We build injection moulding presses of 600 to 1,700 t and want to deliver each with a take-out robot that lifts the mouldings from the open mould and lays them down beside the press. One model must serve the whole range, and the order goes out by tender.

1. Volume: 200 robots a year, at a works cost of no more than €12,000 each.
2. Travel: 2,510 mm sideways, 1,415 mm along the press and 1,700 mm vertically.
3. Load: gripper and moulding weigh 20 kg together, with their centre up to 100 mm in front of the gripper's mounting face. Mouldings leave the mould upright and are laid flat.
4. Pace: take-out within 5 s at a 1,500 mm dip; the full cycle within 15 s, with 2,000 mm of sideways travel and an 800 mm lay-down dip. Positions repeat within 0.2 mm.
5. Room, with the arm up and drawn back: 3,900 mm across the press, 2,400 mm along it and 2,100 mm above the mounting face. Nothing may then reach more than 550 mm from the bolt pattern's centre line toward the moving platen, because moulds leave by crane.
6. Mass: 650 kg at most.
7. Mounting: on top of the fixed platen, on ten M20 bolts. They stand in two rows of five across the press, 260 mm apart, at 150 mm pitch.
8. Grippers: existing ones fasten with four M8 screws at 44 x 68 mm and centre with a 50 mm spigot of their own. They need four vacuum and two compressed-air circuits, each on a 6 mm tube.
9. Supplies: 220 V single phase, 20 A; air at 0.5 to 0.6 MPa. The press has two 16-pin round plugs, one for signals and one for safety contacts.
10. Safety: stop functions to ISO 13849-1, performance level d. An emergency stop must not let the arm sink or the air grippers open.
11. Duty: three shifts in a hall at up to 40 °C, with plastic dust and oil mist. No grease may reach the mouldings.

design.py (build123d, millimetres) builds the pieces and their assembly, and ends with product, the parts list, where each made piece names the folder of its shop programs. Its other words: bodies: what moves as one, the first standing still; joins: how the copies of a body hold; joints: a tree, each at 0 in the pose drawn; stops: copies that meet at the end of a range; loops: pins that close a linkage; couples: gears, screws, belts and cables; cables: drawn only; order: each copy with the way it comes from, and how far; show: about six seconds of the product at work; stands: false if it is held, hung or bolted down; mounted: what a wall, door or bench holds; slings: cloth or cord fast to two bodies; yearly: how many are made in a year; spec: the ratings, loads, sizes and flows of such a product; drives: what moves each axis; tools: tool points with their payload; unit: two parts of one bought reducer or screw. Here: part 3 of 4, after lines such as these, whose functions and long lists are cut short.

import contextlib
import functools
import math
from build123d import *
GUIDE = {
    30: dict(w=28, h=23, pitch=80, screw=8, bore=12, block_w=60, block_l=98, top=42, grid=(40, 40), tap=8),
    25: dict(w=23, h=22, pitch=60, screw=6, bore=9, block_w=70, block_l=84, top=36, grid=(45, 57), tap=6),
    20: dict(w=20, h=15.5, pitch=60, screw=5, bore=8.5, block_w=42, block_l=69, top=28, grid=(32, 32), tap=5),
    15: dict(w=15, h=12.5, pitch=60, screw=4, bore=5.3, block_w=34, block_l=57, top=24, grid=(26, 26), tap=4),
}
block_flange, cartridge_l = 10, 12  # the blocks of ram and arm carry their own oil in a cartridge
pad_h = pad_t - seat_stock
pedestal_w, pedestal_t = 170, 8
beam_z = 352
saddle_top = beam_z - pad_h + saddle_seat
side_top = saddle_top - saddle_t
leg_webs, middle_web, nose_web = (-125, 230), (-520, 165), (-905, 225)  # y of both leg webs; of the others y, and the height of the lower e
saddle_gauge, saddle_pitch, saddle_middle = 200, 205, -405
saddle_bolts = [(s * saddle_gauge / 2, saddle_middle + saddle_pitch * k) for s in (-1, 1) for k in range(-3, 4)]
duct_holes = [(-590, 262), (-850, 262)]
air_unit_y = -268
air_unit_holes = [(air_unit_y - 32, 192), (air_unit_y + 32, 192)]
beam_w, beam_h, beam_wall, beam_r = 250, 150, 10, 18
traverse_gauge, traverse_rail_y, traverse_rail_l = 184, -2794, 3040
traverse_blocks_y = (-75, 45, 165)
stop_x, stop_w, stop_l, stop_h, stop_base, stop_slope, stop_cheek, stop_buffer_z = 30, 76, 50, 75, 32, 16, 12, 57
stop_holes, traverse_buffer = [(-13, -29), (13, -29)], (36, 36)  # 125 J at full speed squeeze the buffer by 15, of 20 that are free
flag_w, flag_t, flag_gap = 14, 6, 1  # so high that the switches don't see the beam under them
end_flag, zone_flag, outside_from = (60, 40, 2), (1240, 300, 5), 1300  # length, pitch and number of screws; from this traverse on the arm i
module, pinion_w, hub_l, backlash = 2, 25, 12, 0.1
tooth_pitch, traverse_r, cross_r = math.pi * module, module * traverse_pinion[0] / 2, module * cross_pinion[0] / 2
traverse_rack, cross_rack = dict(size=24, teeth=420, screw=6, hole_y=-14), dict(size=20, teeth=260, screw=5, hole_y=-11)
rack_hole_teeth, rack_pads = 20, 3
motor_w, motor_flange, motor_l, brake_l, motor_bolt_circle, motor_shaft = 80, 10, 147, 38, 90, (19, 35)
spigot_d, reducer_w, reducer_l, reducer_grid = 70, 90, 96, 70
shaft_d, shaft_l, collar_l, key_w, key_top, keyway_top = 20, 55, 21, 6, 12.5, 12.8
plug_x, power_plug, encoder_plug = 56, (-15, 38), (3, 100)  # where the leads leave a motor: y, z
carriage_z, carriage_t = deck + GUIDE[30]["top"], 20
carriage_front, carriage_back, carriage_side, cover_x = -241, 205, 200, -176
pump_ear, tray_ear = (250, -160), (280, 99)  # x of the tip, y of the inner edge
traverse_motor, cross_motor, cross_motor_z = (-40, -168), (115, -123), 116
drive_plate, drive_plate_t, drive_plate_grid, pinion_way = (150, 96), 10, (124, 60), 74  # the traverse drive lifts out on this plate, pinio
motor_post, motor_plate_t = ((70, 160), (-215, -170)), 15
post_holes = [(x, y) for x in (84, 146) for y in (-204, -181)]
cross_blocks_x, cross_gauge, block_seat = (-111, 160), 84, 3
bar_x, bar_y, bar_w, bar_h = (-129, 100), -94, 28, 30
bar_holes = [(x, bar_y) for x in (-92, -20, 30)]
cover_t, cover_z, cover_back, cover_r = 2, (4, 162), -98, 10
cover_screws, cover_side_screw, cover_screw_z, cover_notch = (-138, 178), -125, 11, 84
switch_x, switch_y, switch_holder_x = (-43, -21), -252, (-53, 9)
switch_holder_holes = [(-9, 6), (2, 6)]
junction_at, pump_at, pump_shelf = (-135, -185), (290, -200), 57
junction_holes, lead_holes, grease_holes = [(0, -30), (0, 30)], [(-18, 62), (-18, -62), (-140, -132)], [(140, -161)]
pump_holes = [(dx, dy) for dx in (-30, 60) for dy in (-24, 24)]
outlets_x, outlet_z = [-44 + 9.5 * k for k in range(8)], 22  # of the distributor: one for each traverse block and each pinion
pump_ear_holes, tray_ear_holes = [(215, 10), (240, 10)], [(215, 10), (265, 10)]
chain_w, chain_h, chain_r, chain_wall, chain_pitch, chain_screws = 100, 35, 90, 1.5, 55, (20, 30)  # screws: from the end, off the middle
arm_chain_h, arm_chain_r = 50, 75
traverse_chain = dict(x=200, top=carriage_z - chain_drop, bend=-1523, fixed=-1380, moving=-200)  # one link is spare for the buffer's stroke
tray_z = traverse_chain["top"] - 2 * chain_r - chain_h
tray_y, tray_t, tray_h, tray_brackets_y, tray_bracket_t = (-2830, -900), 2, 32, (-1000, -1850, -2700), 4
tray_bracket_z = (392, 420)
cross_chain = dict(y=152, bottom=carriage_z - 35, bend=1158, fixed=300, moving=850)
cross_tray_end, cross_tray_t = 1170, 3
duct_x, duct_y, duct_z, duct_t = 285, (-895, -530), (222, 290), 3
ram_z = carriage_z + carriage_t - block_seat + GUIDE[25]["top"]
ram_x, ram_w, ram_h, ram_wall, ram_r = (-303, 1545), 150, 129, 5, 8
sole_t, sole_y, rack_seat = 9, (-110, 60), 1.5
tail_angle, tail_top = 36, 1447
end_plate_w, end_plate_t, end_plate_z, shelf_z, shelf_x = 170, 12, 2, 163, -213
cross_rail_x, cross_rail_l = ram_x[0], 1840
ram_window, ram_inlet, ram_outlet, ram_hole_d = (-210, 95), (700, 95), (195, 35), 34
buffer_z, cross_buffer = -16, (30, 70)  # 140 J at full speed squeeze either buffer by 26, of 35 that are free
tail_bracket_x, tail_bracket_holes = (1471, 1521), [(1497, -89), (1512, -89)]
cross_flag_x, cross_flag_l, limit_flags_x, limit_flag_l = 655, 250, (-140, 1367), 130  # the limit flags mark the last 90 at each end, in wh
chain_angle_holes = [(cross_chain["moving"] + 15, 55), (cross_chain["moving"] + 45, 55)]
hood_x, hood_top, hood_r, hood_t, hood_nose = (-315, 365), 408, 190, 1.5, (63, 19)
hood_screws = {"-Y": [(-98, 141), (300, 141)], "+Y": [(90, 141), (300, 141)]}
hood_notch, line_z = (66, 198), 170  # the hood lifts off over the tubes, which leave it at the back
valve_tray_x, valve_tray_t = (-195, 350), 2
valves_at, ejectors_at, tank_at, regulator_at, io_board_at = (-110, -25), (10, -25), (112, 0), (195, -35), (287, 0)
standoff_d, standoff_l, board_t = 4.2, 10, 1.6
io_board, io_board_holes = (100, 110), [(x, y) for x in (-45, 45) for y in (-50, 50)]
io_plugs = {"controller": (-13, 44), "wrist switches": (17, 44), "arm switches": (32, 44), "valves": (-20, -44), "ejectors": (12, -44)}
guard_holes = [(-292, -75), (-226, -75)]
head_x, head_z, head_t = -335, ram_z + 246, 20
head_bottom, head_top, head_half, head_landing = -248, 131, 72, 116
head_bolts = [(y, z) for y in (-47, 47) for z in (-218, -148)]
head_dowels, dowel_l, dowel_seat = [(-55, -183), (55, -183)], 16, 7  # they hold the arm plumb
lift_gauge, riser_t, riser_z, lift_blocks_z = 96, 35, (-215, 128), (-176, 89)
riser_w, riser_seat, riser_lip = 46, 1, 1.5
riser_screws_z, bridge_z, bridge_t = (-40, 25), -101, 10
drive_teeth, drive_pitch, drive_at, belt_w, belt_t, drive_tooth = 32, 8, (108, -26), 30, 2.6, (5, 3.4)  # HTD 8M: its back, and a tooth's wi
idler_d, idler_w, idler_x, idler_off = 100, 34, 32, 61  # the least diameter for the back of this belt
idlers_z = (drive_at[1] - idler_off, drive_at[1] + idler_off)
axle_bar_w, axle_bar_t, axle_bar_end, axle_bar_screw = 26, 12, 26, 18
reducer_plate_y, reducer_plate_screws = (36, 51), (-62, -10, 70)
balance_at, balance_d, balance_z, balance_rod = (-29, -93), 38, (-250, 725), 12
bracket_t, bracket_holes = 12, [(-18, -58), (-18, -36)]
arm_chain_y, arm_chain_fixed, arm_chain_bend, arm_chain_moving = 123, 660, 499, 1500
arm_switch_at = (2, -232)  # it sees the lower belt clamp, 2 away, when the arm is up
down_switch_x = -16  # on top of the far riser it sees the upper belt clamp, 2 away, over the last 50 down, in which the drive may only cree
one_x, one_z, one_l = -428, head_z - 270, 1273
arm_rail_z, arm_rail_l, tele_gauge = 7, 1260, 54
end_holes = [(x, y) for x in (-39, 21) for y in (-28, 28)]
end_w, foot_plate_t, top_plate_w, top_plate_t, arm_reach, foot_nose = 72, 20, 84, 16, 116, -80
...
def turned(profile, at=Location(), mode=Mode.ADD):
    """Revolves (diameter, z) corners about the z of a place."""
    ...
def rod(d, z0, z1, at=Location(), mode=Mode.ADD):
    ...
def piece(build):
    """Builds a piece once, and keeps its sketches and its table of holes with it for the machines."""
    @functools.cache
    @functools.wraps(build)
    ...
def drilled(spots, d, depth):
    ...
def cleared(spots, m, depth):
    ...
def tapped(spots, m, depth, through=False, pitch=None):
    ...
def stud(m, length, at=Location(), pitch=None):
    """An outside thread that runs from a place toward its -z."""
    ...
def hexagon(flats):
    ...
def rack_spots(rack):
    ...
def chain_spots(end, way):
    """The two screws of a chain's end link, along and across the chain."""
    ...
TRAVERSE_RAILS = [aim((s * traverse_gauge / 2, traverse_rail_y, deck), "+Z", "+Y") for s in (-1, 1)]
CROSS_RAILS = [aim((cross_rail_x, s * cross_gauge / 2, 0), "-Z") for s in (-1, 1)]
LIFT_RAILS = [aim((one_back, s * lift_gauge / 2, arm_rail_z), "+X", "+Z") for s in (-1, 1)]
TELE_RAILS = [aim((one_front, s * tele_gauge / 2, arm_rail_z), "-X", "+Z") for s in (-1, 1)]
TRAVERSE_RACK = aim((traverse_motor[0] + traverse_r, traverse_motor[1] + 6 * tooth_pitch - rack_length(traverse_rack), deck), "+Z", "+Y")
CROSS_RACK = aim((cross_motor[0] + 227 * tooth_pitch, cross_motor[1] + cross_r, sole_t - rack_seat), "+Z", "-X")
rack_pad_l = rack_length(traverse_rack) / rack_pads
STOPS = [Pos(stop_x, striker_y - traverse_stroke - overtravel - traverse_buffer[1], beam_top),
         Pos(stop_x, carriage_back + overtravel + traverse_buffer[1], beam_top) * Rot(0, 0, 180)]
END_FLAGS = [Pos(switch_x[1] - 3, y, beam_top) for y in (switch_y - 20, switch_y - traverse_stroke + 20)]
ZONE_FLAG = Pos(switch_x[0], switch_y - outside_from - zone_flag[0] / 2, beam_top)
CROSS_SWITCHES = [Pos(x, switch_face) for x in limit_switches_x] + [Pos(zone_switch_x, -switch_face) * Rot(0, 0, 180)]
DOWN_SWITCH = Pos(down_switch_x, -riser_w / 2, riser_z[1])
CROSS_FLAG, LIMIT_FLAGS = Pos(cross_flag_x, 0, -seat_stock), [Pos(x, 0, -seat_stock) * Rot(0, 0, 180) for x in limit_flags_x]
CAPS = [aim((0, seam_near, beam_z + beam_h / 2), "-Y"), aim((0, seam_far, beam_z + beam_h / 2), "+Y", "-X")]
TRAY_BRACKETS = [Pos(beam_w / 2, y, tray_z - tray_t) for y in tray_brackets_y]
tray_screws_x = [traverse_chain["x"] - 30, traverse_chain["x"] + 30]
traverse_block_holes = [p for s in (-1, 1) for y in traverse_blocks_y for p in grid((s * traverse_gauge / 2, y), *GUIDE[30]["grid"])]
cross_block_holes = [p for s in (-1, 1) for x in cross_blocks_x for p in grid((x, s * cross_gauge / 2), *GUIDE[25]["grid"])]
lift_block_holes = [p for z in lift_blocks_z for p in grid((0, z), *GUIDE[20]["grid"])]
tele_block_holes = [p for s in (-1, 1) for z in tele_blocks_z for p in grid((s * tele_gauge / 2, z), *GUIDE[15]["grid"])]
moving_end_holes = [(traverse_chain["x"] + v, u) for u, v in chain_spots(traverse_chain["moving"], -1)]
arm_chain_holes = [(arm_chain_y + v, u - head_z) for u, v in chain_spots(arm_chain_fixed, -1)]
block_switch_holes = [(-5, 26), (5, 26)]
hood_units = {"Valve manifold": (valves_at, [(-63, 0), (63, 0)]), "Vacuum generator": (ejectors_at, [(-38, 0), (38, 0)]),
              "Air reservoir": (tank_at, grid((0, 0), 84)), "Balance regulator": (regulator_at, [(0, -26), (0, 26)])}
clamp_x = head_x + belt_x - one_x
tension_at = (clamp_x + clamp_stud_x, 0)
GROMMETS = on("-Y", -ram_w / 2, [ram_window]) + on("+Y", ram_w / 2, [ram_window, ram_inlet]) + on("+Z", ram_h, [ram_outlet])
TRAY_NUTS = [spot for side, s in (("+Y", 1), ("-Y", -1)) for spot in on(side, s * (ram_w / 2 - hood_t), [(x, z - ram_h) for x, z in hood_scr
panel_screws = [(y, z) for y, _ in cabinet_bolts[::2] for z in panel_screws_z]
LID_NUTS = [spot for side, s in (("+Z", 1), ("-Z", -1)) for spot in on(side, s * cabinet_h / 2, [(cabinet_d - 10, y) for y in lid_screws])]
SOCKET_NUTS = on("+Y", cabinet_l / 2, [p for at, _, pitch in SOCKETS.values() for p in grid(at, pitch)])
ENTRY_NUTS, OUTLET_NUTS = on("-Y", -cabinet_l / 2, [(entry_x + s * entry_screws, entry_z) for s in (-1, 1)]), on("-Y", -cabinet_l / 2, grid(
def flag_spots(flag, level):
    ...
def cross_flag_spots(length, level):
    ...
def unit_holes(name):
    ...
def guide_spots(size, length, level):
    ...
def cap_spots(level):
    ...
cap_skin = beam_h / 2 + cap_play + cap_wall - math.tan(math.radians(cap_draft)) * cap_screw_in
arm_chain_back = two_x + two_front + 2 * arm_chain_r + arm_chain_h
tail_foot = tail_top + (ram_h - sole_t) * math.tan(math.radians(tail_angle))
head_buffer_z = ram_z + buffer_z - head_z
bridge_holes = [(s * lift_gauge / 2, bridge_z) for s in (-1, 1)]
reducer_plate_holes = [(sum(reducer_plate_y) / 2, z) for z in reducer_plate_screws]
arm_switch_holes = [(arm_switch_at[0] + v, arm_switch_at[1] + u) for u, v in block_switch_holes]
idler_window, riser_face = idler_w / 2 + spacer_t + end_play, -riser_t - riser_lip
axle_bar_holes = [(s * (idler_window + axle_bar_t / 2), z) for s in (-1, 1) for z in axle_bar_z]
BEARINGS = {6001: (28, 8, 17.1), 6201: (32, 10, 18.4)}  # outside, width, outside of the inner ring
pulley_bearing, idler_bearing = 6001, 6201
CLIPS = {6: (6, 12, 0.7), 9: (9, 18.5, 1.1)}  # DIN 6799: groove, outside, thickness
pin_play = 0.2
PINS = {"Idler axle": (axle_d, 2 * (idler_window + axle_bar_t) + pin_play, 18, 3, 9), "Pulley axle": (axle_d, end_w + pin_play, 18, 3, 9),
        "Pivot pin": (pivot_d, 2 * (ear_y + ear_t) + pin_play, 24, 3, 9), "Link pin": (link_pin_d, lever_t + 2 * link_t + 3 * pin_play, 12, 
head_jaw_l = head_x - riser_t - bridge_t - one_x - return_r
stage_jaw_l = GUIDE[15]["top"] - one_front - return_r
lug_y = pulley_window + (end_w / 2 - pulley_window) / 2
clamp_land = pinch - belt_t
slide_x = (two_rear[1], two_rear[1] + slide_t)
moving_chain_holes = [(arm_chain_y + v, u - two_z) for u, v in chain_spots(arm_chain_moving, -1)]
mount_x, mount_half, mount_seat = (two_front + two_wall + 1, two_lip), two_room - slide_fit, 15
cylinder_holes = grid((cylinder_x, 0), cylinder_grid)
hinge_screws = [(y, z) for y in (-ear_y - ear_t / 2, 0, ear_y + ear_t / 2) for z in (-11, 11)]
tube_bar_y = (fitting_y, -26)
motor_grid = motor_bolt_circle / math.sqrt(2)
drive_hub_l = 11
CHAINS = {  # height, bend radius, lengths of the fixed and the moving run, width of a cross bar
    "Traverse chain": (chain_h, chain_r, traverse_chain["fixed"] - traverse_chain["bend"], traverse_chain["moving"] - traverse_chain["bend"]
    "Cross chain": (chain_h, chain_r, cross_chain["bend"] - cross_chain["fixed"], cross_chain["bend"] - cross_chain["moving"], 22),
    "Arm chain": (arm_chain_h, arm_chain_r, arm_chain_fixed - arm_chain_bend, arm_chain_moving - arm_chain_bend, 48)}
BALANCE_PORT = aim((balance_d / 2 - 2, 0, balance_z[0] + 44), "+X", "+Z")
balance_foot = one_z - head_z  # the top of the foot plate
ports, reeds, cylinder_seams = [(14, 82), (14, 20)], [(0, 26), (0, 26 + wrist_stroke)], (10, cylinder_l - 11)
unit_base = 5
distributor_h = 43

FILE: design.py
@piece
def make_filter():  # its mat is left off
    with BuildPart() as grille:
        along("Z", 0, filter_t, box2(-49, 49, -49, 49, 6))
        along("Z", 0, filter_t, *[box2(-34, 34, v - 4, v + 4, 2) for v in range(-33, 34, 11)], mode=CUT)
        cleared(on("+Z", filter_t, grid((0, 0), fan_grid)), 4, filter_t)
    return grille.part


@piece
def make_gasket():  # drawn free; the lid squeezes it by a third
    l, h, lid = cabinet_l / 2 + 4, cabinet_h / 2 - 0.5, cabinet_d + cabinet_t
    with BuildPart() as gasket:
        along("X", lid - gasket_t, lid, box2(-l, l, -h, h).cut(box2(gasket_w - l, l - gasket_w, gasket_w - h, h - gasket_w)))
    return gasket.part


@piece
def make_socket(hole, pitch):
    half = pitch / 2 + 4
    with BuildPart() as socket:
        along("Z", 0, 3, box2(-half, half, -half, half, 3))
        turned([(0, -18), (hole - 0.5, -18), (hole - 0.5, 0), (hole + 2, 0), (hole + 2, 16), (hole - 3, 16), (hole - 3, 5), (0, 5)])
        cleared(on("+Z", 3, grid((0, 0), pitch)), 3, 3)
    return socket.part


@piece
def make_gland():
    with BuildPart() as gland:
        along("Z", 0, 4, hexagon(24))
        turned([(0, 4), (24, 4), (24, 22), (17, 28), (0, 28)])
        stud(20, 10, pitch=1.5)
        rod(11, -10, 28, mode=CUT)
    return gland.part


@piece
def make_stop_button():
    with BuildPart() as button:
        turned([(0, 0), (29, 0), (29, 12), (20, 14), (20, 20), (40, 22), (40, 28), (28, 33), (0, 34)])
        stud(22, 14, pitch=1.5)
        rod(20, -45, -14)  # its two contacts
    return button.part


@piece
def make_main_switch():
    with BuildPart() as switch:
        along("Z", -52, -cabinet_t, box2(-22.5, 22.5, -22.5, 22.5, 3))
        stud(22, 10 + cabinet_t, Pos(0, 0, 10), 1.5)
        rod(20, 10, 16)
        along("Z", 16, 30, box2(-3.5, 3.5, -9, 9, 2))
    return switch.part


@piece
def make_grommet():
    wall, lip = ram_wall, ram_hole_d + 5
    with BuildPart() as grommet:
        turned([(28, -wall - 2), (ram_hole_d, -wall - 2), (ram_hole_d + 2, -wall), (ram_hole_d, -wall), (ram_hole_d, 0), (lip, 0), (lip, 1), (lip - 2, 2), (28, 2)])
    return grommet.part


@piece
def make_entry_plate():
    with BuildPart() as plate:
        along("Z", 0, 8, box2(-entry_screws - 7, entry_screws + 7, -16, 16, 4))
        drilled(on("+Z", 8, [(x, 0) for x in lanes]), 9, 8)
        cleared(on("+Z", 8, [(-entry_screws, 0), (entry_screws, 0)]), 4, 8)
    return plate.part


# ======== bought: fasteners
@piece
def make_screw(kind, m, length):
    _, _, _, head, flats = METRIC[m]
    tip = [(0, -length), (m - 0.24 * m, -length), (m, 0.12 * m - length)]
    dome = {3: 5.7, 4: 7.6, 5: 9.5, 6: 10.5}.get(m)
    with BuildPart() as screw:
        if kind == "Cap screw":
            turned([*tip, (m, 0), (head, 0), (head, 0.9 * m), (head - 0.18 * m, m), (0, m)])
            along("Z", 0.45 * m, m, hexagon(flats), mode=CUT)
        elif kind == "Button screw":
            turned([*tip, (m, 0), (dome, 0), (dome, 0.08 * m), (0.9 * dome, 0.22 * m), (0.7 * dome, 0.41 * m), (0.42 * dome, 0.55 * m), (0, 0.55 * m)])
            along("Z", 0.2 * m, m, hexagon(0.6 * m), mode=CUT)
        elif kind == "Countersunk screw":
            turned([*tip, (m, -0.62 * m), (2.24 * m, 0), (0, 0)])
            along("Z", -0.44 * m, 0, hexagon(0.66 * m), mode=CUT)
        elif kind == "Set screw":
            turned([*tip, (m, 0), (0, 0)])
            along("Z", -0.39 * m, 0, hexagon(0.5 * m), mode=CUT)
        else:
            turned([*tip, (m, 0), (0, 0)])
            along("Z", 0, 4, hexagon(head))
    return screw.part


@piece
def make_nut(m, flats, height):
    with BuildPart() as nut:
        along("Z", 0, height, hexagon(flats))
        turned([(m, 0), (flats, 0), (1.16 * flats, 0.062 * flats), (1.16 * flats, height - 0.062 * flats), (flats, height), (m, height)], mode=Mode.INTERSECT)
    return nut.part


@piece
def make_gland_nut(m):
    with BuildPart() as nut:
        along("Z", 0, 5, hexagon(m + 6))
        tapped(on("+Z", 5, [(0, 0)]), m, 5, through=True, pitch=1.5)
    return nut.part


@piece
def make_clip(groove, outside, t):
    with BuildPart() as clip:
        along("Z", 0, t, disc(0, 0, outside).cut(disc(0, 0, groove), box2(0, outside, -0.42 * groove, 0.42 * groove)))
    return clip.part


@piece
def make_dowel():
    with BuildPart() as dowel:
        turned([(0, 0), (6.4, 0), (8, 0.8), (8, dowel_l - 0.8), (6.4, dowel_l), (0, dowel_l)])
    return dowel.part


@piece
def make_clinch_nut(m):
    shank, body, height = CLINCH[m]
    with BuildPart() as nut:
        turned([(m, -0.9), (shank, -0.9), (shank, 0), (body, 0), (body, height), (m, height)])
    return nut.part


@piece
def make_earth_stud():
    with BuildPart() as pin:
        turned([(0, 0), (4, 0), (4, 11.5), (3.1, 12), (0, 12)])
    return pin.part


@piece
def make_tension_stud():
    with BuildPart() as pin:
        turned([(0, 0), (8, 0), (8, 0.6 - tension_stud), (6.8, -tension_stud), (0, -tension_stud)])
    return pin.part


# ======== where each copy sits, what it moves with, and the order of assembly
places, bodies, joins, benches, fasteners = {}, {"frame": []}, [], [[]], {}
STANDARD = {"Cap screw": "ISO4762", "Button screw": "ISO7380", "Countersunk screw": "ISO10642", "Set screw": "ISO4026", "Hex bolt": "ISO4017"}
HOME, FLIP = Location(), Rot(180, 0, 0)


def lay(name, spots, body):
    """Adds copies of a piece to a body and gives their names."""
    spots, known = spots if isinstance(spots, list) else [spots], places.setdefault(name, [])
    copies = [f"{name}-{len(known) + k + 1}" for k in range(len(spots))]
    known.extend(spots)
    bodies.setdefault(body, []).extend(copies)
    return copies


def step(copies, way=None, travel=100, **words):
    """The next step of the order: these copies come from that side."""
    benches[-1].append({"put": list(copies), **({"from": [round(v, 6) for v in WAY.get(way, way)], "travel": travel} if way else {}), **words})
    return copies


def put(name, spots, body, way=None, travel=100, **words):
    return step(lay(name, spots, body), way, travel, **words)


def outward(spot):
    return tuple(round(v, 6) for v in spot.z_axis.direction)


def fit(name, spots, body, travel):
    """Puts copies in along their own axes."""
    return [copy for way in dict.fromkeys(map(outward, spots)) for copy in put(name, [s for s in spots if outward(s) == way], body, way, travel)]


def screws(m, length, frame, spots, body, sunk=0, kind="Cap screw"):
    name = f"{kind} M{m}x{length}"
    fasteners[name] = f"{STANDARD[kind]} M{m}x{length}"
    return fit(name, [frame * spot * Pos(0, 0, -sunk) for spot in spots], body, length + sunk + 5)


def buttons(m, length, frame, spots, body):
    return screws(m, length, frame, spots, body, kind="Button screw")


def join(how, copies, others):
    joins.extend([copy, other, how] for copy in copies for other in others)


@contextlib.contextmanager
def bench(name, way, travel, **words):
    """What is built aside, and then put in as one."""
    benches.append([])
    yield
    steps = benches.pop()
    benches[-1].append({"group": name, "steps": steps})
    step(["@" + name], way, travel, **words)


def guides(size, length, rails, rail_body, screw_l):
    g = GUIDE[size]
    for rail in rails:
        fit(f"Rail {size}", [rail], rail_body, 40)
        screws(g["screw"], screw_l, rail, guide_spots(size, length, g["h"]), rail_body, g["bore"])


def toothed_rack(name, rack, at, body, screw_l):
    put(name, at, body, "+Z", 140)
    screws(rack["screw"], screw_l, at, rack_spots(rack), body, rack["screw"] + 1)


def gearing(axis, at, body, wheel, turn, plate_t, sunk):
    """A reducer on the plate under it, with the keyed wheel on its output."""
    wheel_body, spin = f"{axis.lower()} wheel", at * Rot(0, 0, turn)
    step(lay(f"{axis} reducer", at, body) + lay(f"{axis} reducer output", spin, wheel_body) + lay(f"{axis} reducer input", at, f"{axis.lower()} rotor"), outward(at), 70)
    screws(6, 20, at, on("-Z", -plate_t, grid((0, 0), reducer_grid)), body, sunk)
    put(wheel, spin * Pos(0, 0, -collar_l), wheel_body, outward(at * FLIP), 50)
    screws(5, 5, spin, on("+X", key_top + 5, [(0, -collar_l - (drive_hub_l if wheel == "Drive pulley" else hub_l) / 2)]), wheel_body, kind="Set screw")


def motor(axis, at, body):
    at = at * Pos(0, 0, reducer_l)
    step(lay(f"{axis} motor", at, body) + lay(f"{axis} motor rotor", at, f"{axis.lower()} rotor"), outward(at), 60)
    screws(5, 20, at, on("+Z", motor_flange, grid((0, 0), motor_grid)), body)


def pin(name, at, body, clip_from):
    """A headed pin along the z of a place, and its clip."""
    _, grip, _, _, groove = PINS[name]
    fit(name, [at * Pos(0, 0, grip / 2)], body, grip + 10)
    clip = aim(at.position, next(k for k, v in WAY.items() if v == outward(at)), {"+": "-", "-": "+"}[clip_from[0]] + clip_from[1])
    put(f"Clip {groove}", clip * Pos(0, 0, -grip / 2 - CLIPS[groove][2]), body, clip_from, 25)


def wheel(name, sleeve, axle, bearing, at, width, body, own, way, clip_from):
    """A wheel on two bearings, between two spacers on a fixed axle."""
    up, down, bearing_w = outward(at), outward(at * FLIP), BEARINGS[bearing][1]
    with bench(own, way, 100):
        hub = put(name, at, own)
        for side, end in ((up, at), (down, at * FLIP)):
            seat = end * Pos(0, 0, width / 2 - bearing_w)
            outer = lay(f"Bearing {bearing} outer ring", seat, own)
            step(outer + lay(f"Bearing {bearing} inner ring", seat, body), side, 20)
            join("press", outer, hub)
            if side == up:
                put(sleeve, at * Pos(0, 0, bearing_w - width / 2), body, down, 40)
    put("Bearing spacer", [end * Pos(0, 0, width / 2) for end in (at, at * FLIP)], body, way, 70)
    pin(axle, at, body, clip_from)


def chain(name, at, fixed_body, moving_body, inward=False):
    height, radius, fixed, moving, _ = CHAINS[name]
    ends = lay(name + " end", at * Pos(fixed, -radius), fixed_body) + lay(name + " end", at * Pos(moving, radius) * (HOME if inward else FLIP), moving_body)
    step(lay(name, at, fixed_body) + ends, in_place="threaded")


def clinch(m, sheet, frame, spots, t, body):
    """Nuts pressed into the far side of a sheet."""
    join("press", fit(f"Clinch nut M{m}", [frame * spot * Pos(0, 0, -t) * FLIP for spot in spots], body, 10), sheet)


def earth(sheet, at, t):
    """A stud pressed through a sheet, with the ring of an earth wire under its nut."""
    join("press", put("Earth stud", at, "frame", outward(at * FLIP), 15), sheet)
    fit("Ring terminal", [at * Pos(0, 0, t)], "frame", 15)
    fit("Earth nut", [at * Pos(0, 0, t + 0.8)], "frame", 15)


def standoffs(sheet, name, at, spots, body, travel=20):
    """A board on four studs that are pressed into a sheet from behind."""
    join("press", put("Standoff", [at * Pos(*p) for p in spots], body, outward(at * FLIP), travel), sheet)
    fit(name, [at * Pos(0, 0, standoff_l)], body, 30)
    screws(3, 8, at, on("+Z", standoff_l + board_t, spots), body)


# ---- pedestal, beam, traverse guides and rack
foot = put("Foot", HOME, "frame")
sides = put("Pedestal side", Pos(-pedestal_w / 2, 0, 0), "frame", "+Z")
legs = put("Leg web", [Pos(0, y, side_top) for y in leg_webs], "frame", "+X", 200)
webs = legs + put("Middle web", Pos(0, middle_web[0], side_top), "frame", "+X") + put("Nose web", Pos(0, nose_web[0], side_top), "frame", "+X")
sides += put("Pedestal side", Pos(pedestal_w / 2 - pedestal_t, 0, 0), "frame", "+X")
saddle = put("Saddle plate", Pos(0, 0, saddle_top), "frame", "+Z")
join("weld", sides, foot + saddle + webs)
join("weld", legs, foot)
join("weld", webs, saddle)
with bench("traverse beam", "+Z", 100):
    beam = put("Traverse beam", HOME, "frame")
    for rail, turn in zip(TRAVERSE_RAILS, (180, 0)):
        for k in (1, 3):
            join("weld", beam, put("Rail pad", rail * Pos(k * traverse_rail_l / 4, 0) * Rot(0, 0, turn), "frame", "+Z"))
    for k in range(rack_pads):
        join("weld", beam, put("Rack pad", TRAVERSE_RACK * Pos((k + 0.5) * rack_pad_l, traverse_rack["hole_y"]) * Rot(0, 0, 180), "frame", "+Z"))
    join("weld", beam, put("Saddle pad", [aim((s * saddle_gauge / 2, saddle_middle, beam_z - pad_h), "-Z", way) for s, way in ((-1, "+Y"), (1, "-Y"))], "frame", "-Z"))
screws(10, 30, HOME, on("-Z", side_top, saddle_bolts), "frame")
guides(30, traverse_rail_l, TRAVERSE_RAILS, "frame", 25)
put("Block 30", [rail * Pos(y - traverse_rail_y, 0, 0) for rail in TRAVERSE_RAILS for y in traverse_blocks_y], "carriage", "+Y", 400)
toothed_rack("Traverse rack", traverse_rack, TRAVERSE_RACK, "frame", 30)
for name, flag, at in (*[("Switch flag", end_flag, at) for at in END_FLAGS], ("Zone flag", zone_flag, ZONE_FLAG)):
    put(name, at, "frame", "+Z")
    screws(3, 10, at, flag_spots(flag, flag_t), "frame", kind="Countersunk screw")
put("Tray bracket", TRAY_BRACKETS, "frame", "+X")
screws(8, 12, HOME, on("+X", beam_w / 2 + tray_bracket_t, [(y, z) for y in tray_brackets_y for z in tray_bracket_z]), "frame")
put("Traverse tray", Pos(traverse_chain["x"], 0, tray_z), "frame", "+X", 150)
screws(3, 6, HOME, on("+Z", tray_z, [(x, y) for x in tray_screws_x for y in tray_brackets_y]), "frame", kind="Countersunk screw")
put("Cable duct", Pos(pedestal_w / 2, 0, duct_z[0]), "frame", "+X")
screws(6, 10, HOME, on("+X", pedestal_w / 2 + duct_t, duct_holes), "frame")
put("Filter regulator", Pos(pedestal_w / 2, air_unit_y, air_unit_holes[0][1]), "frame", "+X")
screws(6, 10, HOME, on("+X", pedestal_w / 2 + 2, air_unit_holes), "frame")

# ---- carriage
TOP = CARRIAGE * Pos(0, 0, carriage_t)
TRAVERSE_DRIVE, CROSS_DRIVE = TOP * Pos(*traverse_motor), CARRIAGE * Pos(*cross_motor, cross_motor_z)
put("Carriage plate", CARRIAGE, "carriage", "+Z")
screws(8, 16, TOP, on("+Z", 0, traverse_block_holes), "carriage", 12)
with bench("traverse drive", "+Z", 100):
    put("Drive plate", TRAVERSE_DRIVE, "carriage")
    gearing("Traverse", TRAVERSE_DRIVE, "carriage", "Pinion", 0, drive_plate_t, 0)
screws(6, 20, TOP, on("+Z", 0, grid(traverse_motor, *drive_plate_grid)), "carriage")
for stop in STOPS:
    with bench(f"stop {len(places.get('Stop block', [])) + 1}", "+Z", 100):
        put("Stop block", stop, "frame")
        fit("Traverse buffer", [stop * aim((0, 0, stop_buffer_z), "+Y")], "frame", 20)
    screws(10, 30, stop, on("+Z", stop_base, stop_holes), "frame", 12)
chain("Traverse chain", aim((traverse_chain["x"], traverse_chain["bend"], traverse_chain["top"] - chain_h / 2 - chain_r), "+X", "+Y"), "frame", "carriage")
screws(5, 10, HOME, on("-Z", tray_z - tray_t, [(traverse_chain["x"] + v, u) for u, v in chain_spots(traverse_chain["fixed"], -1)]), "frame")
put("Carriage spacer", Pos(traverse_chain["x"], moving_end_holes[0][1], traverse_chain["top"]), "carriage", "+X", 120)
screws(5, 35, TOP, on("+Z", 0, moving_end_holes), "carriage", 6)
put("Block 25", [aim((x, s * cross_gauge / 2, ram_z), "-Z", way) for s in (-1, 1) for x, way in zip(cross_blocks_x, ("-X", "+X"))], "carriage", "+Z")
screws(6, 25, TOP, on("+Z", block_flange - block_seat, cross_block_holes), "carriage")
put("Stop bar", TOP, "carriage", "+Z")
screws(8, 35, TOP, on("+Z", bar_h, bar_holes), "carriage", 13)
for at in CROSS_SWITCHES:
    put("Block switch", TOP * at, "carriage", "+Z")
    screws(3, 12, TOP * at, on("+Z", 10, block_switch_holes), "carriage", 4)
put("Junction box", TOP * Pos(*junction_at), "carriage", "+Z")
screws(4, 10, TOP * Pos(*junction_at), on("+Z", 3, junction_holes), "carriage")
with bench("traverse switches", "-Y", 60):
    put("Switch holder", CARRIAGE, "carriage")
    put("Barrel switch", [CARRIAGE * Pos(x, switch_y, 0) for x in switch_x], "carriage", "+Z", 60)
    put("Switch nut", [CARRIAGE * Pos(x, switch_y, 12) * Rot(0, 0, 90) for x in switch_x], "carriage", "+Z", 30)
screws(4, 25, CARRIAGE, on("-Y", switch_y - 11, switch_holder_holes), "carriage", 5)
put("Cross tray", CARRIAGE, "carriage", "+X", 100)

screws(6, 12, CARRIAGE, on("-Y", tray_ear[1] - cross_tray_t, tray_ear_holes) + on("+Y", carriage_back + cross_tray_t, tray_ear_holes), "carriage")

# ---- crosswise beam
with bench("crosswise beam", "-X", 1800):
    tube = put("Cross beam", RAM, "ram")
    sole = put("Sole plate", RAM, "ram", "-Z")
    tail = put("Tail plate", RAM * Pos((tail_top + tail_foot) / 2, 0, (ram_h + sole_t) / 2) * Rot(0, 90 - tail_angle, 0), "ram", "+X")
    ends = put("End plate", RAM * Pos(ram_x[0], 0, 0), "ram", "-X")
    ribs = put("Shelf rib", [RAM * Pos(ram_x[0], y, ram_h) for y in (-55, 55)], "ram", "+Z")
    shelf = put("Shelf", RAM * Pos(0, 0, shelf_z), "ram", "+Z")
    join("weld", tube, sole + tail + ends + ribs)
    join("weld", shelf, ends + ribs)
    join("weld", sole, ends)
    fit("Grommet", [RAM * spot for spot in GROMMETS], "ram", 15)
    guides(25, cross_rail_l, [RAM * rail for rail in CROSS_RAILS], "ram", 20)
    toothed_rack("Cross rack", cross_rack, RAM * CROSS_RACK, "ram", 20)
    for name, length, at in (("Cross flag", cross_flag_l, CROSS_FLAG), *[("Limit flag", limit_flag_l, at) for at in LIMIT_FLAGS]):
        put(name, RAM * at, "ram", "-Z")
        buttons(4, 8, RAM * at, cross_flag_spots(length, -2), "ram")
with bench("tail stop", "-Z", 60):
    put("Tail bracket", RAM, "ram")
    fit("Tail buffer", [RAM * aim((tail_bracket_x[0], bar_y, buffer_z), "-X")], "ram", 20)
screws(6, 30, RAM, on("-Z", buffer_z - 14, tail_bracket_holes), "ram", 7)
put("Motor post", TOP, "carriage", "+Z")
with bench("crosswise drive", "+Z", 150):
    put("Motor plate", CARRIAGE * Pos(0, 0, cross_motor_z), "carriage")
    gearing("Crosswise", CROSS_DRIVE, "carriage", "Cross pinion", 90, motor_plate_t, 7)
screws(8, 110, CARRIAGE, on("+Z", cross_motor_z, post_holes), "carriage")
motor("Traverse", TRAVERSE_DRIVE, "carriage")
motor("Crosswise", CROSS_DRIVE, "carriage")
put("Chain angle", RAM, "ram", "+Y")
screws(5, 8, RAM, on("+Y", ram_w / 2 + 3, chain_angle_holes), "ram")
chain("Cross chain", aim((cross_chain["bend"], cross_chain["y"], cross_chain["bottom"] + chain_h / 2 + chain_r), "+Y", "-X"), "carriage", "ram", inward=True)
for end, z, body in ((cross_chain["fixed"], cross_chain["bottom"], "carriage"), (cross_chain["moving"], cross_chain["bottom"] + 2 * chain_r, "ram")):
    screws(5, 12, HOME, on("-Z", z - 3, [(u, cross_chain["y"] + v) for u, v in chain_spots(end, 1)]), body)

# ---- arm head
LIFT_DRIVE = HEAD * aim((drive_at[0], reducer_plate_y[1], drive_at[1]), "+Y")
join("press", fit("Dowel", [HEAD * spot for spot in on("-X", head_t + dowel_seat, head_dowels)], "ram", 20), ends)
with bench("arm head", "-X", 200):
    put("Head plate", HEAD, "ram")
    fit("Head buffer", [HEAD * aim((head_t, bar_y, head_buffer_z), "+X")], "ram", 20)
    put("Axle bar", [HEAD * Pos(0, s * (idler_window + axle_bar_t / 2), 0) for s in (-1, 1)], "ram", "+X")
    screws(6, 35, HEAD, on("+X", head_t + axle_bar_w, axle_bar_holes), "ram")
    for z, own in zip(idlers_z, ("lower idler", "upper idler")):
        wheel("Idler", "Idler sleeve", "Idler axle", idler_bearing, HEAD * aim((idler_x, 0, z), "-Y"), idler_w, "ram", own, "-X", "+X")
    with bench("vertical drive", "+X", 100):
        put("Reducer plate", HEAD, "ram")
        gearing("Vertical", LIFT_DRIVE, "ram", "Drive pulley", 0, reducer_plate_y[1] - reducer_plate_y[0], 7)
    screws(8, 25, HEAD, on("-X", riser_seat, reducer_plate_holes), "ram", 9)
screws(10, 20, HEAD, on("-X", 0, head_bolts), "ram", 12)
motor("Vertical", LIFT_DRIVE, "ram")
put("Arm switch", HEAD * aim((0, *arm_switch_at), "-X", "+Z"), "ram", "-X")
screws(3, 12, HEAD, on("-X", -10, arm_switch_holes), "ram", 4)
put("Main belt", HEAD, "ram", in_place="threaded")
for at in (ONE * Pos(clamp_x, 0, tension_gap), ONE * Pos(clamp_x, 0, one_l) * FLIP):
    put("Belt clamp", at, "one", outward(at * FLIP))
    put("Clamp plate", at, "one", "-X")
    screws(4, 16, at, on("-X", clamp_land - clamp_plate_t, clamp_holes), "one")
brackets = []
for s in (-1, 1):
    RISER = HEAD * Pos(0, s * lift_gauge / 2, 0)
    with bench("near riser" if s < 0 else "far riser", "-X", 100):
        put("Riser", RISER, "ram")
        put("Block 20", [RISER * aim((-riser_t - GUIDE[20]["top"], 0, z), "+X", way) for z, way in zip(lift_blocks_z, ("+Z", "-Z"))], "ram", "-X")
        screws(5, 35, RISER, on("+X", riser_seat, lift_block_holes), "ram", 7)
        for side, z in (("-Z", riser_z[0] - bracket_t), ("+Z", riser_z[1])) if s < 0 else ():
            brackets += put("Cylinder bracket", HEAD * Pos(0, 0, z), "ram", side)
            screws(6, 20, HEAD, on(side, z + bracket_t * (side == "+Z"), bracket_holes), "ram")
    screws(8, 45, RISER, on("-X", riser_face, [(0, z) for z in riser_screws_z]), "ram", 9)
FAR_RISER = HEAD * Pos(0, lift_gauge / 2, 0)
put("Block switch", FAR_RISER * DOWN_SWITCH, "ram", "+Z")
screws(3, 12, FAR_RISER * DOWN_SWITCH, on("+Z", 10, block_switch_holes), "ram", 4)
BRIDGE = HEAD * Pos(-riser_t, 0, bridge_z)
HEAD_GRIP = BRIDGE * Pos(-bridge_t - head_jaw_l, 0, 0) * Rot(0, 0, 180)
with bench("belt bridge", "-X", 100):
    put("Belt bridge", BRIDGE, "ram")
    put("Head jaw", HEAD_GRIP, "ram", "-X")
    screws(5, 12, BRIDGE, on("+X", 0, jaw_bolts), "ram", 6)
screws(8, 55, BRIDGE, on("-X", -bridge_t, [(y, 0) for y, _ in bridge_holes]), "ram", 6)

# ---- stage one
with bench("stage one", "+Z", 500):
    put("Stage one", ONE, "one")
    guides(20, arm_rail_l, [ONE * rail for rail in LIFT_RAILS], "one", 16)
    guides(15, arm_rail_l, [ONE * rail for rail in TELE_RAILS], "one", 16)
    put("Block 15", [ONE * rail * Pos(two_z + z - one_z - arm_rail_z, 0, 0) * Rot(0, 0, turn) for rail in TELE_RAILS for z, turn in zip(tele_blocks_z, (0, 180))], "two", "+Z", 400)
put("Tension stud", ONE * Pos(*tension_at, tension_gap + 10), "one", "-Z", 20)
put("Lock nut", ONE * Pos(*tension_at, 0), "one", "-Z", 50)
with bench("foot of stage one", "-Z", 100):
    put("Foot plate", ONE, "one")
    fit("Up buffer", [ONE * Pos(arm_buffer_x, 0, 0)], "one", 20)
    wheel("Return pulley", "Pulley sleeve", "Pulley axle", pulley_bearing, ONE * aim((0, 0, return_z[0]), "-Y"), return_w, "one", "lower pulley", "-Z", "-Z")
screws(6, 25, ONE, on("-Z", -foot_plate_t, end_holes), "one", 7)
CROWN = ONE * Pos(0, 0, one_l)
with bench("top of stage one", "+Z", 100):
    put("Top plate", CROWN, "one")
    fit("Down buffer", [CROWN * Pos(arm_buffer_x, 0, 0) * FLIP], "one", 20)
    for s in (-1, 1):
        LUG = CROWN * Pos(0, s * lug_y, top_plate_t + lug_gap)
        with bench("near lug" if s < 0 else "far lug", "+Z", 50):
            put("Pulley lug", LUG, "one")
            screws(4, 30, LUG, on("+Z", 30 - lug_gap, lug_jacks), "one")
        screws(4, 35, LUG, on("+Z", lug_h, lug_screws), "one")
    wheel("Return pulley", "Pulley sleeve", "Pulley axle", pulley_bearing, ONE * aim((0, 0, return_z[1]), "-Y"), return_w, "one", "upper pulley", "+Z", "+Z")
screws(6, 30, CROWN, on("+Z", top_plate_t, end_holes), "one")
screws(8, 25, CROWN, on("+Z", top_plate_t, [tension_at]), "one")
fit("Tension nut", [ONE * Pos(*tension_at, -foot_plate_t) * FLIP], "one", 30)
BALANCE = HEAD * Pos(*balance_at)
with bench("balance cylinder", "+Z", 500):
    balancer = lay("Balance cylinder", BALANCE, "ram")
    step(balancer + lay("Balance rod", BALANCE, "one"))
    put("Rod nut", BALANCE * Pos(0, 0, balance_foot), "one", "-Z", 40)
put("Rod nut", BALANCE * Pos(0, 0, balance_foot - foot_plate_t - 5), "one", "-Z", 20)
screws(5, 25, HEAD, on("-X", balance_at[0] - 12, [(balance_at[1] - 35, z) for z in (riser_z[0] - bracket_t / 2, riser_z[1] + bracket_t / 2)]), "ram")
join("clamp", brackets, balancer)
fit("Balance elbow", [BALANCE * BALANCE_PORT], "ram", 15)

# ---- stage two
# the grooved plates lie loose in the grooves of stage one until the belt has been laid in
STAGE_GRIP = TWO * Pos(slide_x[1] + stage_jaw_l, 0, jaw_z)
put("Jaw plate", HEAD_GRIP, "ram", path=[[0, 0, 320], [25, 0, 0]])
put("Splice plate", STAGE_GRIP, "two", "-X")
put("Doubling belt", ONE, "one", in_place="threaded")
screws(4, 16, HEAD_GRIP, on("+X", jaw_plate_t, jaw_holes), "ram")
put("Stage jaw", STAGE_GRIP, "two", "-X")
screws(4, 60, STAGE_GRIP, on("-X", -stage_jaw_l, splice_holes), "two")
put("Slide plate", TWO, "two", "-X")
screws(4, 10, TWO, on("-X", slide_x[0], tele_block_holes), "two", 5)
screws(5, 12, TWO, on("-X", slide_x[0], [(y, jaw_z + z) for y, z in splice_bolts]), "two", 6)
put("Stage two", TWO, "two", "-X")
screws(6, 16, TWO, on("-X", two_rear[0], slide_screws), "two")
put("Stage cap", TWO * Pos(0, 0, two_l), "two", "+Z")
screws(5, 12, TWO, on("+Z", two_l + two_cap_t, two_cap_holes), "two", 4)
for side, s in (("-Y", -1), ("+Y", 1)):
    put("Cheek plate", TWO * Pos(0, s * (two_w + cheek_t) / 2 - cheek_t / 2, 0), "two", side)
    buttons(4, 8, TWO, on(side, s * (two_w / 2 + cheek_t), cheek_holes[:2]), "two")
    buttons(5, 16, TWO, on(side, s * (two_w / 2 + cheek_t), cheek_holes[2:]), "two")
put("Chain plate", TWO, "two", "-X")
buttons(4, 6, TWO, on("-X", two_front - 2, chain_plate_holes), "two")
chain("Arm chain", aim((two_x + two_front + arm_chain_h / 2 + arm_chain_r, arm_chain_y, arm_chain_bend), "-Y", "+Z"), "ram", "two")
buttons(5, 10, TWO, on("-X", two_front - 2, moving_chain_holes), "two")
put("Head spacer", aim((head_x, arm_chain_y, head_z + arm_chain_holes[0][1]), "-X"), "ram", "+Y", 120)
screws(5, 55, HEAD, on("+X", head_t, arm_chain_holes), "ram")

# ---- wrist
CYLINDER, EYE, CRANK = TWO * Pos(cylinder_x, 0, mount_z[0] - cylinder_l), WRIST * Pos(crank, 0, eye_z), WRIST * Pos(crank, 0, -crank)
ACROSS, LINK = aim((0, 0, 0), "+Y"), Plane(CRANK.position, x_dir=EYE.position - CRANK.position, z_dir=WAY["+Y"]).location
with bench("wrist", "-Z", 150):
    housing = put("Wrist housing", WRIST, "two")
    join("press", fit("Pivot bush", [WRIST * spot for side, s in (("+Y", 1), ("-Y", -1)) for spot in on(side, s * wrist_w / 2, [(0, 0)])], "two", 30), housing)
    join("press", fit("Rod bush", [WRIST * Pos(crank, 0, housing_top)], "two", 30), housing)
    for spot in on("-X", wrist_face, [(-wrist_stop_y, wrist_stops[0])]) + on("-Z", wrist_face, [(wrist_stops[1], -wrist_stop_y)]):
        fit("Stop nut", [WRIST * spot], "two", 10)
        screws(6, 16, WRIST, [spot], "two", plate_x - wrist_face + 4, "Hex bolt")
    with bench("wrist cylinder", "+Z", 100):
        step(lay("Wrist cylinder", CYLINDER, "two") + lay("Wrist cylinder rod", CYLINDER, "rod"))
        with bench("rod eye", "-Z", 30):
            put("Rod eye", EYE, "rod")
            put("Eye nut", EYE * Pos(0, 0, eye_l + eye_relief), "rod", "+Z", 30)
        fit("Flow control", [CYLINDER * aim((cylinder_w / 2, *p), "+X", "+Z") for p in ports], "two", 15)
        fit("Reed switch", [CYLINDER * spot for spot in on("+Y", cylinder_w / 2, reeds)], "two", 10)
        screws(3, 8, CYLINDER, on("+Y", cylinder_w / 2 + 5, reeds), "two")
    put("Wrist mount", TWO, "two", "+Z")
    screws(6, 130, TWO, on("+Z", mount_z[0] + mount_seat, cylinder_holes), "two")
    with bench("tool plate", "-X", 100):
        put("Tool plate", WRIST, "tool")
        put("Hinge ear", [WRIST * Pos(0, y, 0) for y in (-ear_y - ear_t, ear_y)], "tool", "+X")
        put("Flip lever", WRIST, "tool", "+X")
        screws(5, 16, WRIST, on("-X", plate_x - plate_t, hinge_screws), "tool", 8)
        put("Link", [LINK * Pos(0, 0, s * (lever_t / 2 + link_t / 2 + pin_play)) for s in (-1, 1)], "link", "+X")
        pin("Link pin", CRANK * ACROSS, "link", "-Z")
    pin("Pivot pin", WRIST * aim((0, 0, 0), "-Y"), "tool", "+X")
    pin("Link pin", EYE * ACROSS, "link", "+X")
    put("Tube bar", TWO, "two", "+X")
    screws(4, 25, TWO, on("+X", wrist_rear + 16, tube_bar_holes), "two")
    fit("Tool fitting", [TWO * aim((fitting_x, fitting_y, z), "-Y", "-X") for z in fitting_z], "two", 30)
screws(5, 12, TWO, on("-Y", -two_w / 2, mount_holes) + on("+Y", two_w / 2, mount_holes), "two", kind="Countersunk screw")

# ---- valves and hood
DECK = RAM * Pos(0, 0, ram_h)
with bench("valve tray", None, 0, path=[[0, 0, 10], [40, 0, 0], [0, 0, 100]]):
    tray = put("Valve tray", DECK, "ram")
    clinch(4, tray, DECK, TRAY_NUTS, valve_tray_t, "ram")
    standoffs(tray, "IO board", DECK * Pos(*io_board_at), io_board_holes, "ram")
for name, (at, spots) in hood_units.items():
    put(name, DECK * Pos(*at, valve_tray_t), "ram", "+Z")
    screws(5, 12, DECK * Pos(*at, valve_tray_t), on("+Z", unit_base, spots), "ram")
put("Pulley guard", RAM * Pos(0, 0, shelf_z), "ram", "-Y")
buttons(4, 10, RAM, on("+Z", shelf_z + 2, guard_holes), "ram")
with bench("hood", "+Z", 300):
    band = put("Hood band", RAM, "ram")
    join("weld", band, put("Hood front", RAM * Pos(0, -ram_w / 2, 0), "ram", "-Y") + put("Hood back", RAM * Pos(0, ram_w / 2 - hood_t, 0), "ram", "+Y"))
buttons(4, 6, RAM, on("-Y", -ram_w / 2, hood_screws["-Y"]) + on("+Y", ram_w / 2, hood_screws["+Y"]), "ram")

# ---- pump, drive cover, caps
PUMP = CARRIAGE * Pos(*pump_at, pump_shelf)
with bench("grease pump", "+Z", 100):
    put("Pump bracket", CARRIAGE, "carriage")
    put("Grease distributor", PUMP, "carriage", "+Z")
    put("Grease pump", PUMP * Pos(0, 0, distributor_h), "carriage", "+Z")
    screws(5, 60, PUMP, on("-Z", -4, pump_holes), "carriage")
screws(6, 12, CARRIAGE, on("-Y", carriage_front - 4, pump_ear_holes) + on("+Y", pump_ear[1] + 4, pump_ear_holes), "carriage")
put("Drive cover", CARRIAGE, "carriage", "-Y", 200)
buttons(4, 10, CARRIAGE, on("-Y", carriage_front - cover_t, [(x, cover_screw_z) for x in cover_screws]) + on("-X", cover_x - cover_t, [(cover_side_screw, cover_screw_z)]), "carriage")
for cap in CAPS:
    fit("End cap", [cap], "frame", 60)
    buttons(5, 12, cap, cap_spots(cap_skin + 0.05), "frame")

# ---- cabinet
PANEL, WALL = CABINET * Pos(panel_x + panel_t, 0, 0), cabinet_l / 2
with bench("cabinet", "+X", 100):
    box = put("Cabinet", CABINET, "frame")
    join("weld", box, put("Panel rail", [CABINET * Pos(0, y, 0) for y, _ in cabinet_bolts[::2]], "frame", "+X", 220))
    socket_wall, entry_wall = put("Socket wall", CABINET, "frame", "+Y"), put("Entry wall", CABINET, "frame", "-Y")
    join("weld", box, socket_wall + entry_wall)
    for m, sheet, spots in ((4, box, LID_NUTS), (3, socket_wall, SOCKET_NUTS), (4, entry_wall, ENTRY_NUTS + OUTLET_NUTS)):
        clinch(m, sheet, CABINET, spots, cabinet_t, "frame")
    earth(box, CABINET * on("+Z", -cabinet_h / 2, [earth_floor])[0], cabinet_t)
    with bench("panel", "+X", 220):
        panel = put("Cabinet panel", CABINET, "frame")
        standoffs(panel, "Relay board", CABINET * aim((panel_x, *relay_board_at), "+X"), relay_board_holes, "frame")
        for name, (y, z, *_) in UNITS.items():
            put(name, PANEL * Pos(0, y, z), "frame", "+X")
            screws(4, 6, PANEL, on("+X", 2, unit_holes(name)), "frame")
        earth(panel, CABINET * on("+X", panel_x, [earth_panel])[0], panel_t)
    screws(5, 8, PANEL, on("+X", 0, panel_screws), "frame")
screws(8, 20, PANEL, on("+X", 0, cabinet_bolts), "frame")
put("Fan", CABINET * on("+Y", WALL - cabinet_t, [fan_at])[0], "frame", "+X", 200)
for side, s, length in (("+Y", 1, 20), ("-Y", -1, 16)):
    fit("Air filter", [CABINET * spot for spot in on(side, s * WALL, [fan_at])], "frame", 30)
    screws(4, length, CABINET, on(side, s * (WALL + filter_t), grid(fan_at, fan_grid)), "frame")
for name, (at, *_) in SOCKETS.items():
    fit(name, [CABINET * spot for spot in on("+Y", WALL, [at])], "frame", 30)
screws(3, 8, CABINET * Pos(0, 3, 0), SOCKET_NUTS, "frame")
for name, at in (("Gland", gland_at), ("Stop button", stop_button_at)):
    fit(name, [CABINET * spot for spot in on("+Y", WALL, [at])], "frame", 50)
    fit(name + " nut", [CABINET * spot for spot in on("-Y", WALL - cabinet_t, [at])], "frame", 50)
SWITCH = CABINET * on("+Y", WALL, [main_switch_at])[0]
put("Main switch", SWITCH, "frame", path=[[0, -34, 0], [100, 0, 0]])
fit("Main switch nut", [SWITCH], "frame", 40)
put("Entry plate", CABINET * on("-Y", -WALL, [(entry_x, entry_z)])[0], "frame", "-Z", 60)
screws(4, 12, CABINET, on("-Y", -WALL - 8, [(entry_x + s * entry_screws, entry_z) for s in (-1, 1)]), "frame")
with bench("lid", "+X", 100):
    lid = put("Cabinet lid", CABINET, "frame")
    earth(lid, CABINET * on("-X", cabinet_d + 2 * cabinet_t, [earth_lid])[0], cabinet_t)
    join("glue", put("Lid gasket", CABINET, "frame", "-X", 40), lid)
for side, s in (("+Z", 1), ("-Z", -1)):
    buttons(4, 8, CABINET, on(side, s * lid_half, [(cabinet_d - 10, y) for y in lid_screws]), "frame")

# ======== cables and air lines
# 220 V 20 A from the press: gland, main switch, breaker, filter, two contactors in series, drives (7.5 A a motor, 22 A at peak, 1.5 mm2) and braking resistor.
# Earth goes to a stud each on panel, cabinet and lid, through the panel's bolts to the beam, and in the motor leads to carriage and ram.
# 24 V 6.5 A from the power supply: controller, fan, relay board (safety controller, contactor coils, brake 0.6 A, press signals), IO board (valves, ejectors), switches and pump.
# Each motor has a power lead and an encoder lead from the controller; the brake's pair runs in the vertical motor's power lead.
# The safety controller watches, on two channels each, the stop button, the pendant's stop and enabling switch, and the stop and gate contacts of the press; it stops the press in turn.
# On a stop the drives brake at once. Half a second later the vertical brake falls in.
# Another 0.2 s later, whether it has gripped or not, both contactors open and the valves lose their supply:
# the wrist's valve shuts both ports, grippers and vacuum stay as they are. A restart needs the mirror contacts of both contactors, and a reset.
# The press may close only while the arm switch or the zone switch of the traverse shows its mould free; both are wired past the controller to the relay board.
# Air at 0.5 to 0.6 MPa: lockable shut-off and exhaust valve, filter regulator, reservoir, then valves, ejectors and the regulator under the balance piston.
cables = []
LEAD, TUBE = "black rubber", "black plastic"


def run(body, frame, *corners):
    return [(body, (frame * Pos(*c)).position, None) for c in corners]


def loop(name, lane, fixed_body, moving_body):
    """Through a chain, so far off its middle."""
    _, radius, fixed, moving, _ = CHAINS[name]
    at = places[name][0]
    return [(body, (at * Pos(x, y, lane)).position, r) for body, x, y, r in (
        (fixed_body, fixed, -radius, None), (fixed_body, -radius, -radius, radius), (fixed_body, -radius, radius, radius), (moving_body, moving, radius, None))]


def cable(d, finish, *runs):
    """Straight from corner to corner, bent at a little over three diameters."""
    corners, through = [c for part in runs for c in part], []
    for k, (body, p, radius) in enumerate(corners):
        a = (p - corners[k - 1][1] if k else corners[1][1] - p).normalized()
        b = (corners[k + 1][1] - p).normalized() if k < len(corners) - 1 else a
        reach = (radius or 3.3 * d) * math.tan(math.radians(a.get_angle(b)) / 2)
        for q, way in [(p, a)] if reach < 0.01 else [(p - a * reach, a), (p + b * reach, b)]:
            if not through or math.dist(through[-1][1], tuple(q)) > 0.5:
                through.append([body, [round(v, 2) for v in q], [round(v, 4) for v in way]])
    cables.append({"d": d, "finish": finish, "through": through})


duct_level, tray_level, chain_level = cabinet_at[2] + entry_z, tray_z + chain_h / 2, traverse_chain["top"] - chain_h / 2
controller_face = cabinet_at[1] + UNITS["Drive controller"][0] - UNITS["Drive controller"][2] / 2
lead_x, bore_z, cross_level = plug_x - 6, ram_inlet[1], cross_chain["bottom"] + chain_h / 2


def to_carriage(k, air=False):
    """From the controller, or from the filter regulator, through duct and traverse chain."""
    x, face = traverse_chain["x"] + lanes[k], controller_face
    start = [(113, air_unit_y - 20, 171), (113, -330, 171), (105, -480, 234), (105, -570, 234), (x, -690, 234)] if air else [
        (x, face, 300), (x, face - 25, 300), (x, face - 85, duct_level), (x, -740, duct_level)]
    return run("frame", HOME, *start, (x, -870, tray_level)) + loop("Traverse chain", lanes[k], "frame", "carriage")


def to_ram(k, dx, dz, air=False):
    """On under the carriage, through the crosswise chain and into the beam."""
    x, lane = traverse_chain["x"] + lanes[k], lanes[10 - k]
    y, top = cross_chain["y"] + lane, cross_level + 2 * chain_r - ram_z
    return (to_carriage(k, air) + run("carriage", HOME, (x, -90, chain_level), (x - 70, 40, cross_level), (x - 70, y, cross_level)) + loop("Cross chain", lane, "carriage", "ram")
            + run("ram", RAM, (800, y, top), (750, y, bore_z + dz), (ram_inlet[0] + dx, y, bore_z + dz)))


def plug(body, at, which, *ahead):
    """The last corners of a motor's lead, and its plug."""
    y, z = which
    return run(body, at * Pos(0, 0, reducer_l), *ahead, (lead_x, y, z - 11))


x0, x1, x2, x3, x4 = [traverse_chain["x"] + lane for lane in lanes[:5]]
low = chain_level - carriage_z
for k, d, which in ((0, 8, power_plug), (1, 6, encoder_plug)):
    cable(d, LEAD, to_carriage(k), run("carriage", CARRIAGE, ((x0, x1)[k], -190, low), (cross_motor[0] + lead_x, cross_motor[1] + which[0], low)), plug("carriage", CROSS_DRIVE, which))
for k, d, which, y in ((3, 8, power_plug, -150), (2, 6, encoder_plug, -136)):
    x, home = (x2, x3)[k - 2], traverse_motor[1] + which[0]
    cable(d, LEAD, to_carriage(k), run("carriage", CARRIAGE, (x, y, low), (x, y, 30), (62, y, 30), (traverse_motor[0] + lead_x + 2, home, 50), (traverse_motor[0] + lead_x, home, 100)),
          plug("carriage", TRAVERSE_DRIVE, which))
for k, d, which, dx in ((5, 8, power_plug, -6), (6, 6, encoder_plug, 6)):
    x, y, z = head_x + drive_at[0] + plug_x, reducer_plate_y[1] + reducer_l + which[1], head_z + drive_at[1] - ram_z - which[0]
    inside = [(ram_inlet[0] + dx, 2 * dx - 20), (ram_window[0] + dx, 2 * dx - 20), (ram_window[0] + dx, 100), (x + 30, y - 50), (x + 30, y)]
    cable(d, LEAD, to_ram(k, dx, -6), run("ram", RAM, *[(*p, bore_z - 6) for p in inside], (x + 30, y, z), (x, y, z)))

# on the carriage: the junction box, its switches and the pump
box_x, box_y = junction_at
cable(6, LEAD, to_carriage(4), run("carriage", CARRIAGE, (x4, -180, low), (192, -117, low), (192, -117, 27), (box_x + 12, -117, 27), (box_x + 12, box_y + 24, 36)))
cable(4, LEAD, run("carriage", CARRIAGE, (box_x + 15, box_y + 18, 42), (-100, box_y + 18, 42), (-100, -117, 42), (60, -117, 42), (182, -126, 42), (182, -126, 8), (240, -126, 8), (240, -126, 125), (240, pump_at[1] + 46, 125)))
for k, x in enumerate(switch_x):
    y, lane = box_y - 14 + 8 * k, -228 + 6 * k
    cable(3, LEAD, run("carriage", CARRIAGE, (x, switch_y, 22), (x, switch_y, 32), (x, lane, 32), (-106 + 6 * k, lane, 32), (-106 + 6 * k, y, 32), (box_x + 15, y, 32)))
for k, (at, (hx, hy)) in enumerate(zip(CROSS_SWITCHES, (lead_holes[0], lead_holes[0], lead_holes[1]))):
    (x, y, _), (ux, uy), s = (at * Pos(0, 32)).position, lead_holes[2], 3 * k - 3
    cable(3, LEAD, run("carriage", CARRIAGE, (x, y, 25), (x, hy * (1 if k == 1 else 0.87), 25), (hx + s, hy, 25), (hx + s, hy, -10), (hx + s, uy - s, -10), (ux, uy - s, -10), (ux, uy - s, 40 - s), (ux, box_y + 24, 40 - s)))


def grease(outlet, *corners):
    """From an outlet of the distributor, and on under the carriage plate; corners that give no height lie there."""
    x, z = pump_at[0] + outlets_x[outlet], pump_shelf + outlet_z
    way = [(x if c[0] is None else c[0], c[1], c[2] if len(c) > 2 else -5) for c in corners]
    cable(4, "clear", run("carriage", CARRIAGE, (x, pump_at[1] + 40, z), (x, -145, z), (x, -145, -5), *way))


# each pinion and each block on the traverse rails has a grease line of its own; three of them cross between the first two pairs of blocks
outside, inside, pinion_hole = (traverse_gauge + GUIDE[30]["block_w"]) / 2, (GUIDE[30]["block_w"] - traverse_gauge) / 2, grease_holes[0]
across = [-15 + 4.2 * k for k in range(-1, 2)]
grease(0, (228, pinion_hole[1]), pinion_hole, (*pinion_hole, 70), (cross_motor[0] + 12, cross_motor[1] - 19, 70))
grease(1, (232, traverse_motor[1]), (20, traverse_motor[1]), (traverse_motor[0] + traverse_r, traverse_motor[1], -10.5))
for outlet, y in ((2, -75), (6, 30)):
    grease(outlet, (None, y), (outside, y))
grease(7, (None, 80), (outside + 14, 80), (outside + 14, 150), (outside, 150))
for outlet, x, y in ((3, -47, -48), (4, -47, 25), (5, -33, 140)):
    grease(outlet, (None, across[outlet - 3]), (x, across[outlet - 3]), (x, y), (inside, y))

# in the hood: the IO board, the air supply and the balance cylinder
(ox, oy), tank_x, plug_top = ram_outlet, tank_at[0], ram_h + standoff_l + board_t + 10


def io_plug(name, height, aside=0):
    x, y = io_board_at[0] + io_plugs[name][0] + aside, io_board_at[1] + io_plugs[name][1]
    return [(x, y, height), (x, y, plug_top)]


cable(8, LEAD, to_ram(7, -6, 6), run("ram", RAM, (ram_inlet[0] - 6, oy, bore_z + 6), (ox + 6, oy, bore_z + 6), (ox + 6, oy, 205), *io_plug("controller", 205)))
cable(8, TUBE, to_ram(8, 6, 6, air=True), run("ram", RAM, (ram_inlet[0] + 6, oy - 10, bore_z + 6), (ox - 6, oy - 5, bore_z + 6), (ox - 6, oy - 5, 170), (ox - 6, 0, 230), (ox - 6, 0, 280), (tank_x + 45, 0, 280)))
cable(8, TUBE, run("ram", RAM, (tank_x - 45, 0, 250), (valves_at[0], 0, 250), (valves_at[0], -10, ram_h + 72)))
cable(6, TUBE, run("ram", RAM, (tank_x - 45, 0, 232), (ejectors_at[0], 0, 232), (ejectors_at[0], -10, ram_h + 72)))
cable(6, TUBE, run("ram", RAM, (tank_x + 28, -35, 168), (regulator_at[0] - 20, -35, 168)))
for x, z, name in ((valves_at[0], 230, "valves"), (ejectors_at[0], 240, "ejectors")):
    cable(5, LEAD, run("ram", RAM, (x, -40, ram_h + 72), (x, -40, z), (x + 45, -60, z), (235, -60, z), *io_plug(name, z)))
port_x, port_y, port_z = (Pos(*balance_at) * BALANCE_PORT * Pos(20, 0, 14)).position
cable(6, "clear", run("ram", RAM, (regulator_at[0] - 20, -48, 170), (150, -67, 175), (150, -67, head_z - ram_z + 32)),
      run("ram", HEAD, (70, -67, 32), (port_x, port_y, 32), (port_x, port_y, port_z)))
cable(3, LEAD, run("ram", HEAD, (-5, arm_switch_at[0] + 32, arm_switch_at[1]), (-5, head_half + 1, arm_switch_at[1]), (-5, head_half + 1, -150), (-5, head_half + 2, -78), (40, head_half + 2, -78), (70, 66, -78)),
      run("ram", RAM, (shelf_x + 5, 66, 168), (shelf_x + 30, 66, 160), (230, 66, 160), (295, 62, 180), *io_plug("arm switches", 180, -4)))
cable(3, LEAD, run("ram", FAR_RISER * DOWN_SWITCH, (0, 32, 5), (0, riser_w + 6, 5)), run("ram", HEAD, (down_switch_x, head_half + 5, -74), (40, head_half + 5, -74), (75, 62, -74)),
      run("ram", RAM, (shelf_x + 5, 62, 172), (shelf_x + 30, 62, 160), (215, 62, 160), (295, 62, 188), *io_plug("arm switches", 188, 4)))

# down the arm: two tubes to the wrist cylinder, seven to the tool, and the lead of the reed switches
chain_x = arm_chain_back - arm_chain_h / 2
sources = [valves_at[0] - 47 + 15 * k for k in range(5)] + [ejectors_at[0] - 22 + 15 * k for k in range(4)]
for k in range(10):
    lane, row, outer = 9 * k - 40.5, k // 2, k % 2
    y, x, z, down = arm_chain_y + lane, -10 - 10 * outer, tube_slot[2] + 9 + 10 * row, 13 - 6.5 * row
    start = [(sources[k], 3, line_z), (sources[k], y, line_z)] if k < 9 else [*io_plug("wrist switches", 200)[::-1], (270, 58, 200), (200, 58, line_z), (50, 58, line_z), (50, y, line_z)]
    level, face, foot_z = -10 * outer, cylinder_x + cylinder_w / 2, mount_z[0] - cylinder_l
    if k < 2:
        (port_y, port_z), elbow = ports[1 - k], face + 14
        end = [(elbow, down, level)] if k else [(elbow + 8, down, level), (elbow + 8, 30, -35), (elbow, 30, -62), (elbow, port_y, -82)]
        end += [(elbow, port_y, foot_z + port_z + 20)]
    elif k < 9:
        out, hole = face + 10 + 7 * ((k - 2) // 2), fitting_z[8 - k]
        end = [(fitting_x, down, hole)] if k == 2 else [(out, down, level), (out, -9 if k == 3 else -4, hole)]
        end += [(fitting_x, tube_bar_y[1], hole)]
    else:
        end = [(face + 38, down, level), (face + 38, cylinder_w / 2 + 3, -45), (face + 8, cylinder_w / 2 + 3, foot_z + reeds[1][1]), (cylinder_x + 4, cylinder_w / 2 + 3, foot_z + reeds[1][1])]
    cable(6 if k < 9 else 4, TUBE if k < 9 else LEAD, run("ram", RAM, *start, (chain_x, y, line_z)), loop("Arm chain", -lane, "ram", "two"),
          run("two", TWO, (two_front + arm_chain_h / 2, y, z - 22), (x, y - 8, z), (x, down, z), (x, down, level), *end))
cable(3, LEAD, run("two", CYLINDER * Pos(0, cylinder_w / 2 + 3), (4, 0, reeds[0][1]), (18, 0, reeds[0][1]), (18, 0, reeds[1][1] - 12), (4, 0, reeds[1][1] - 12)))
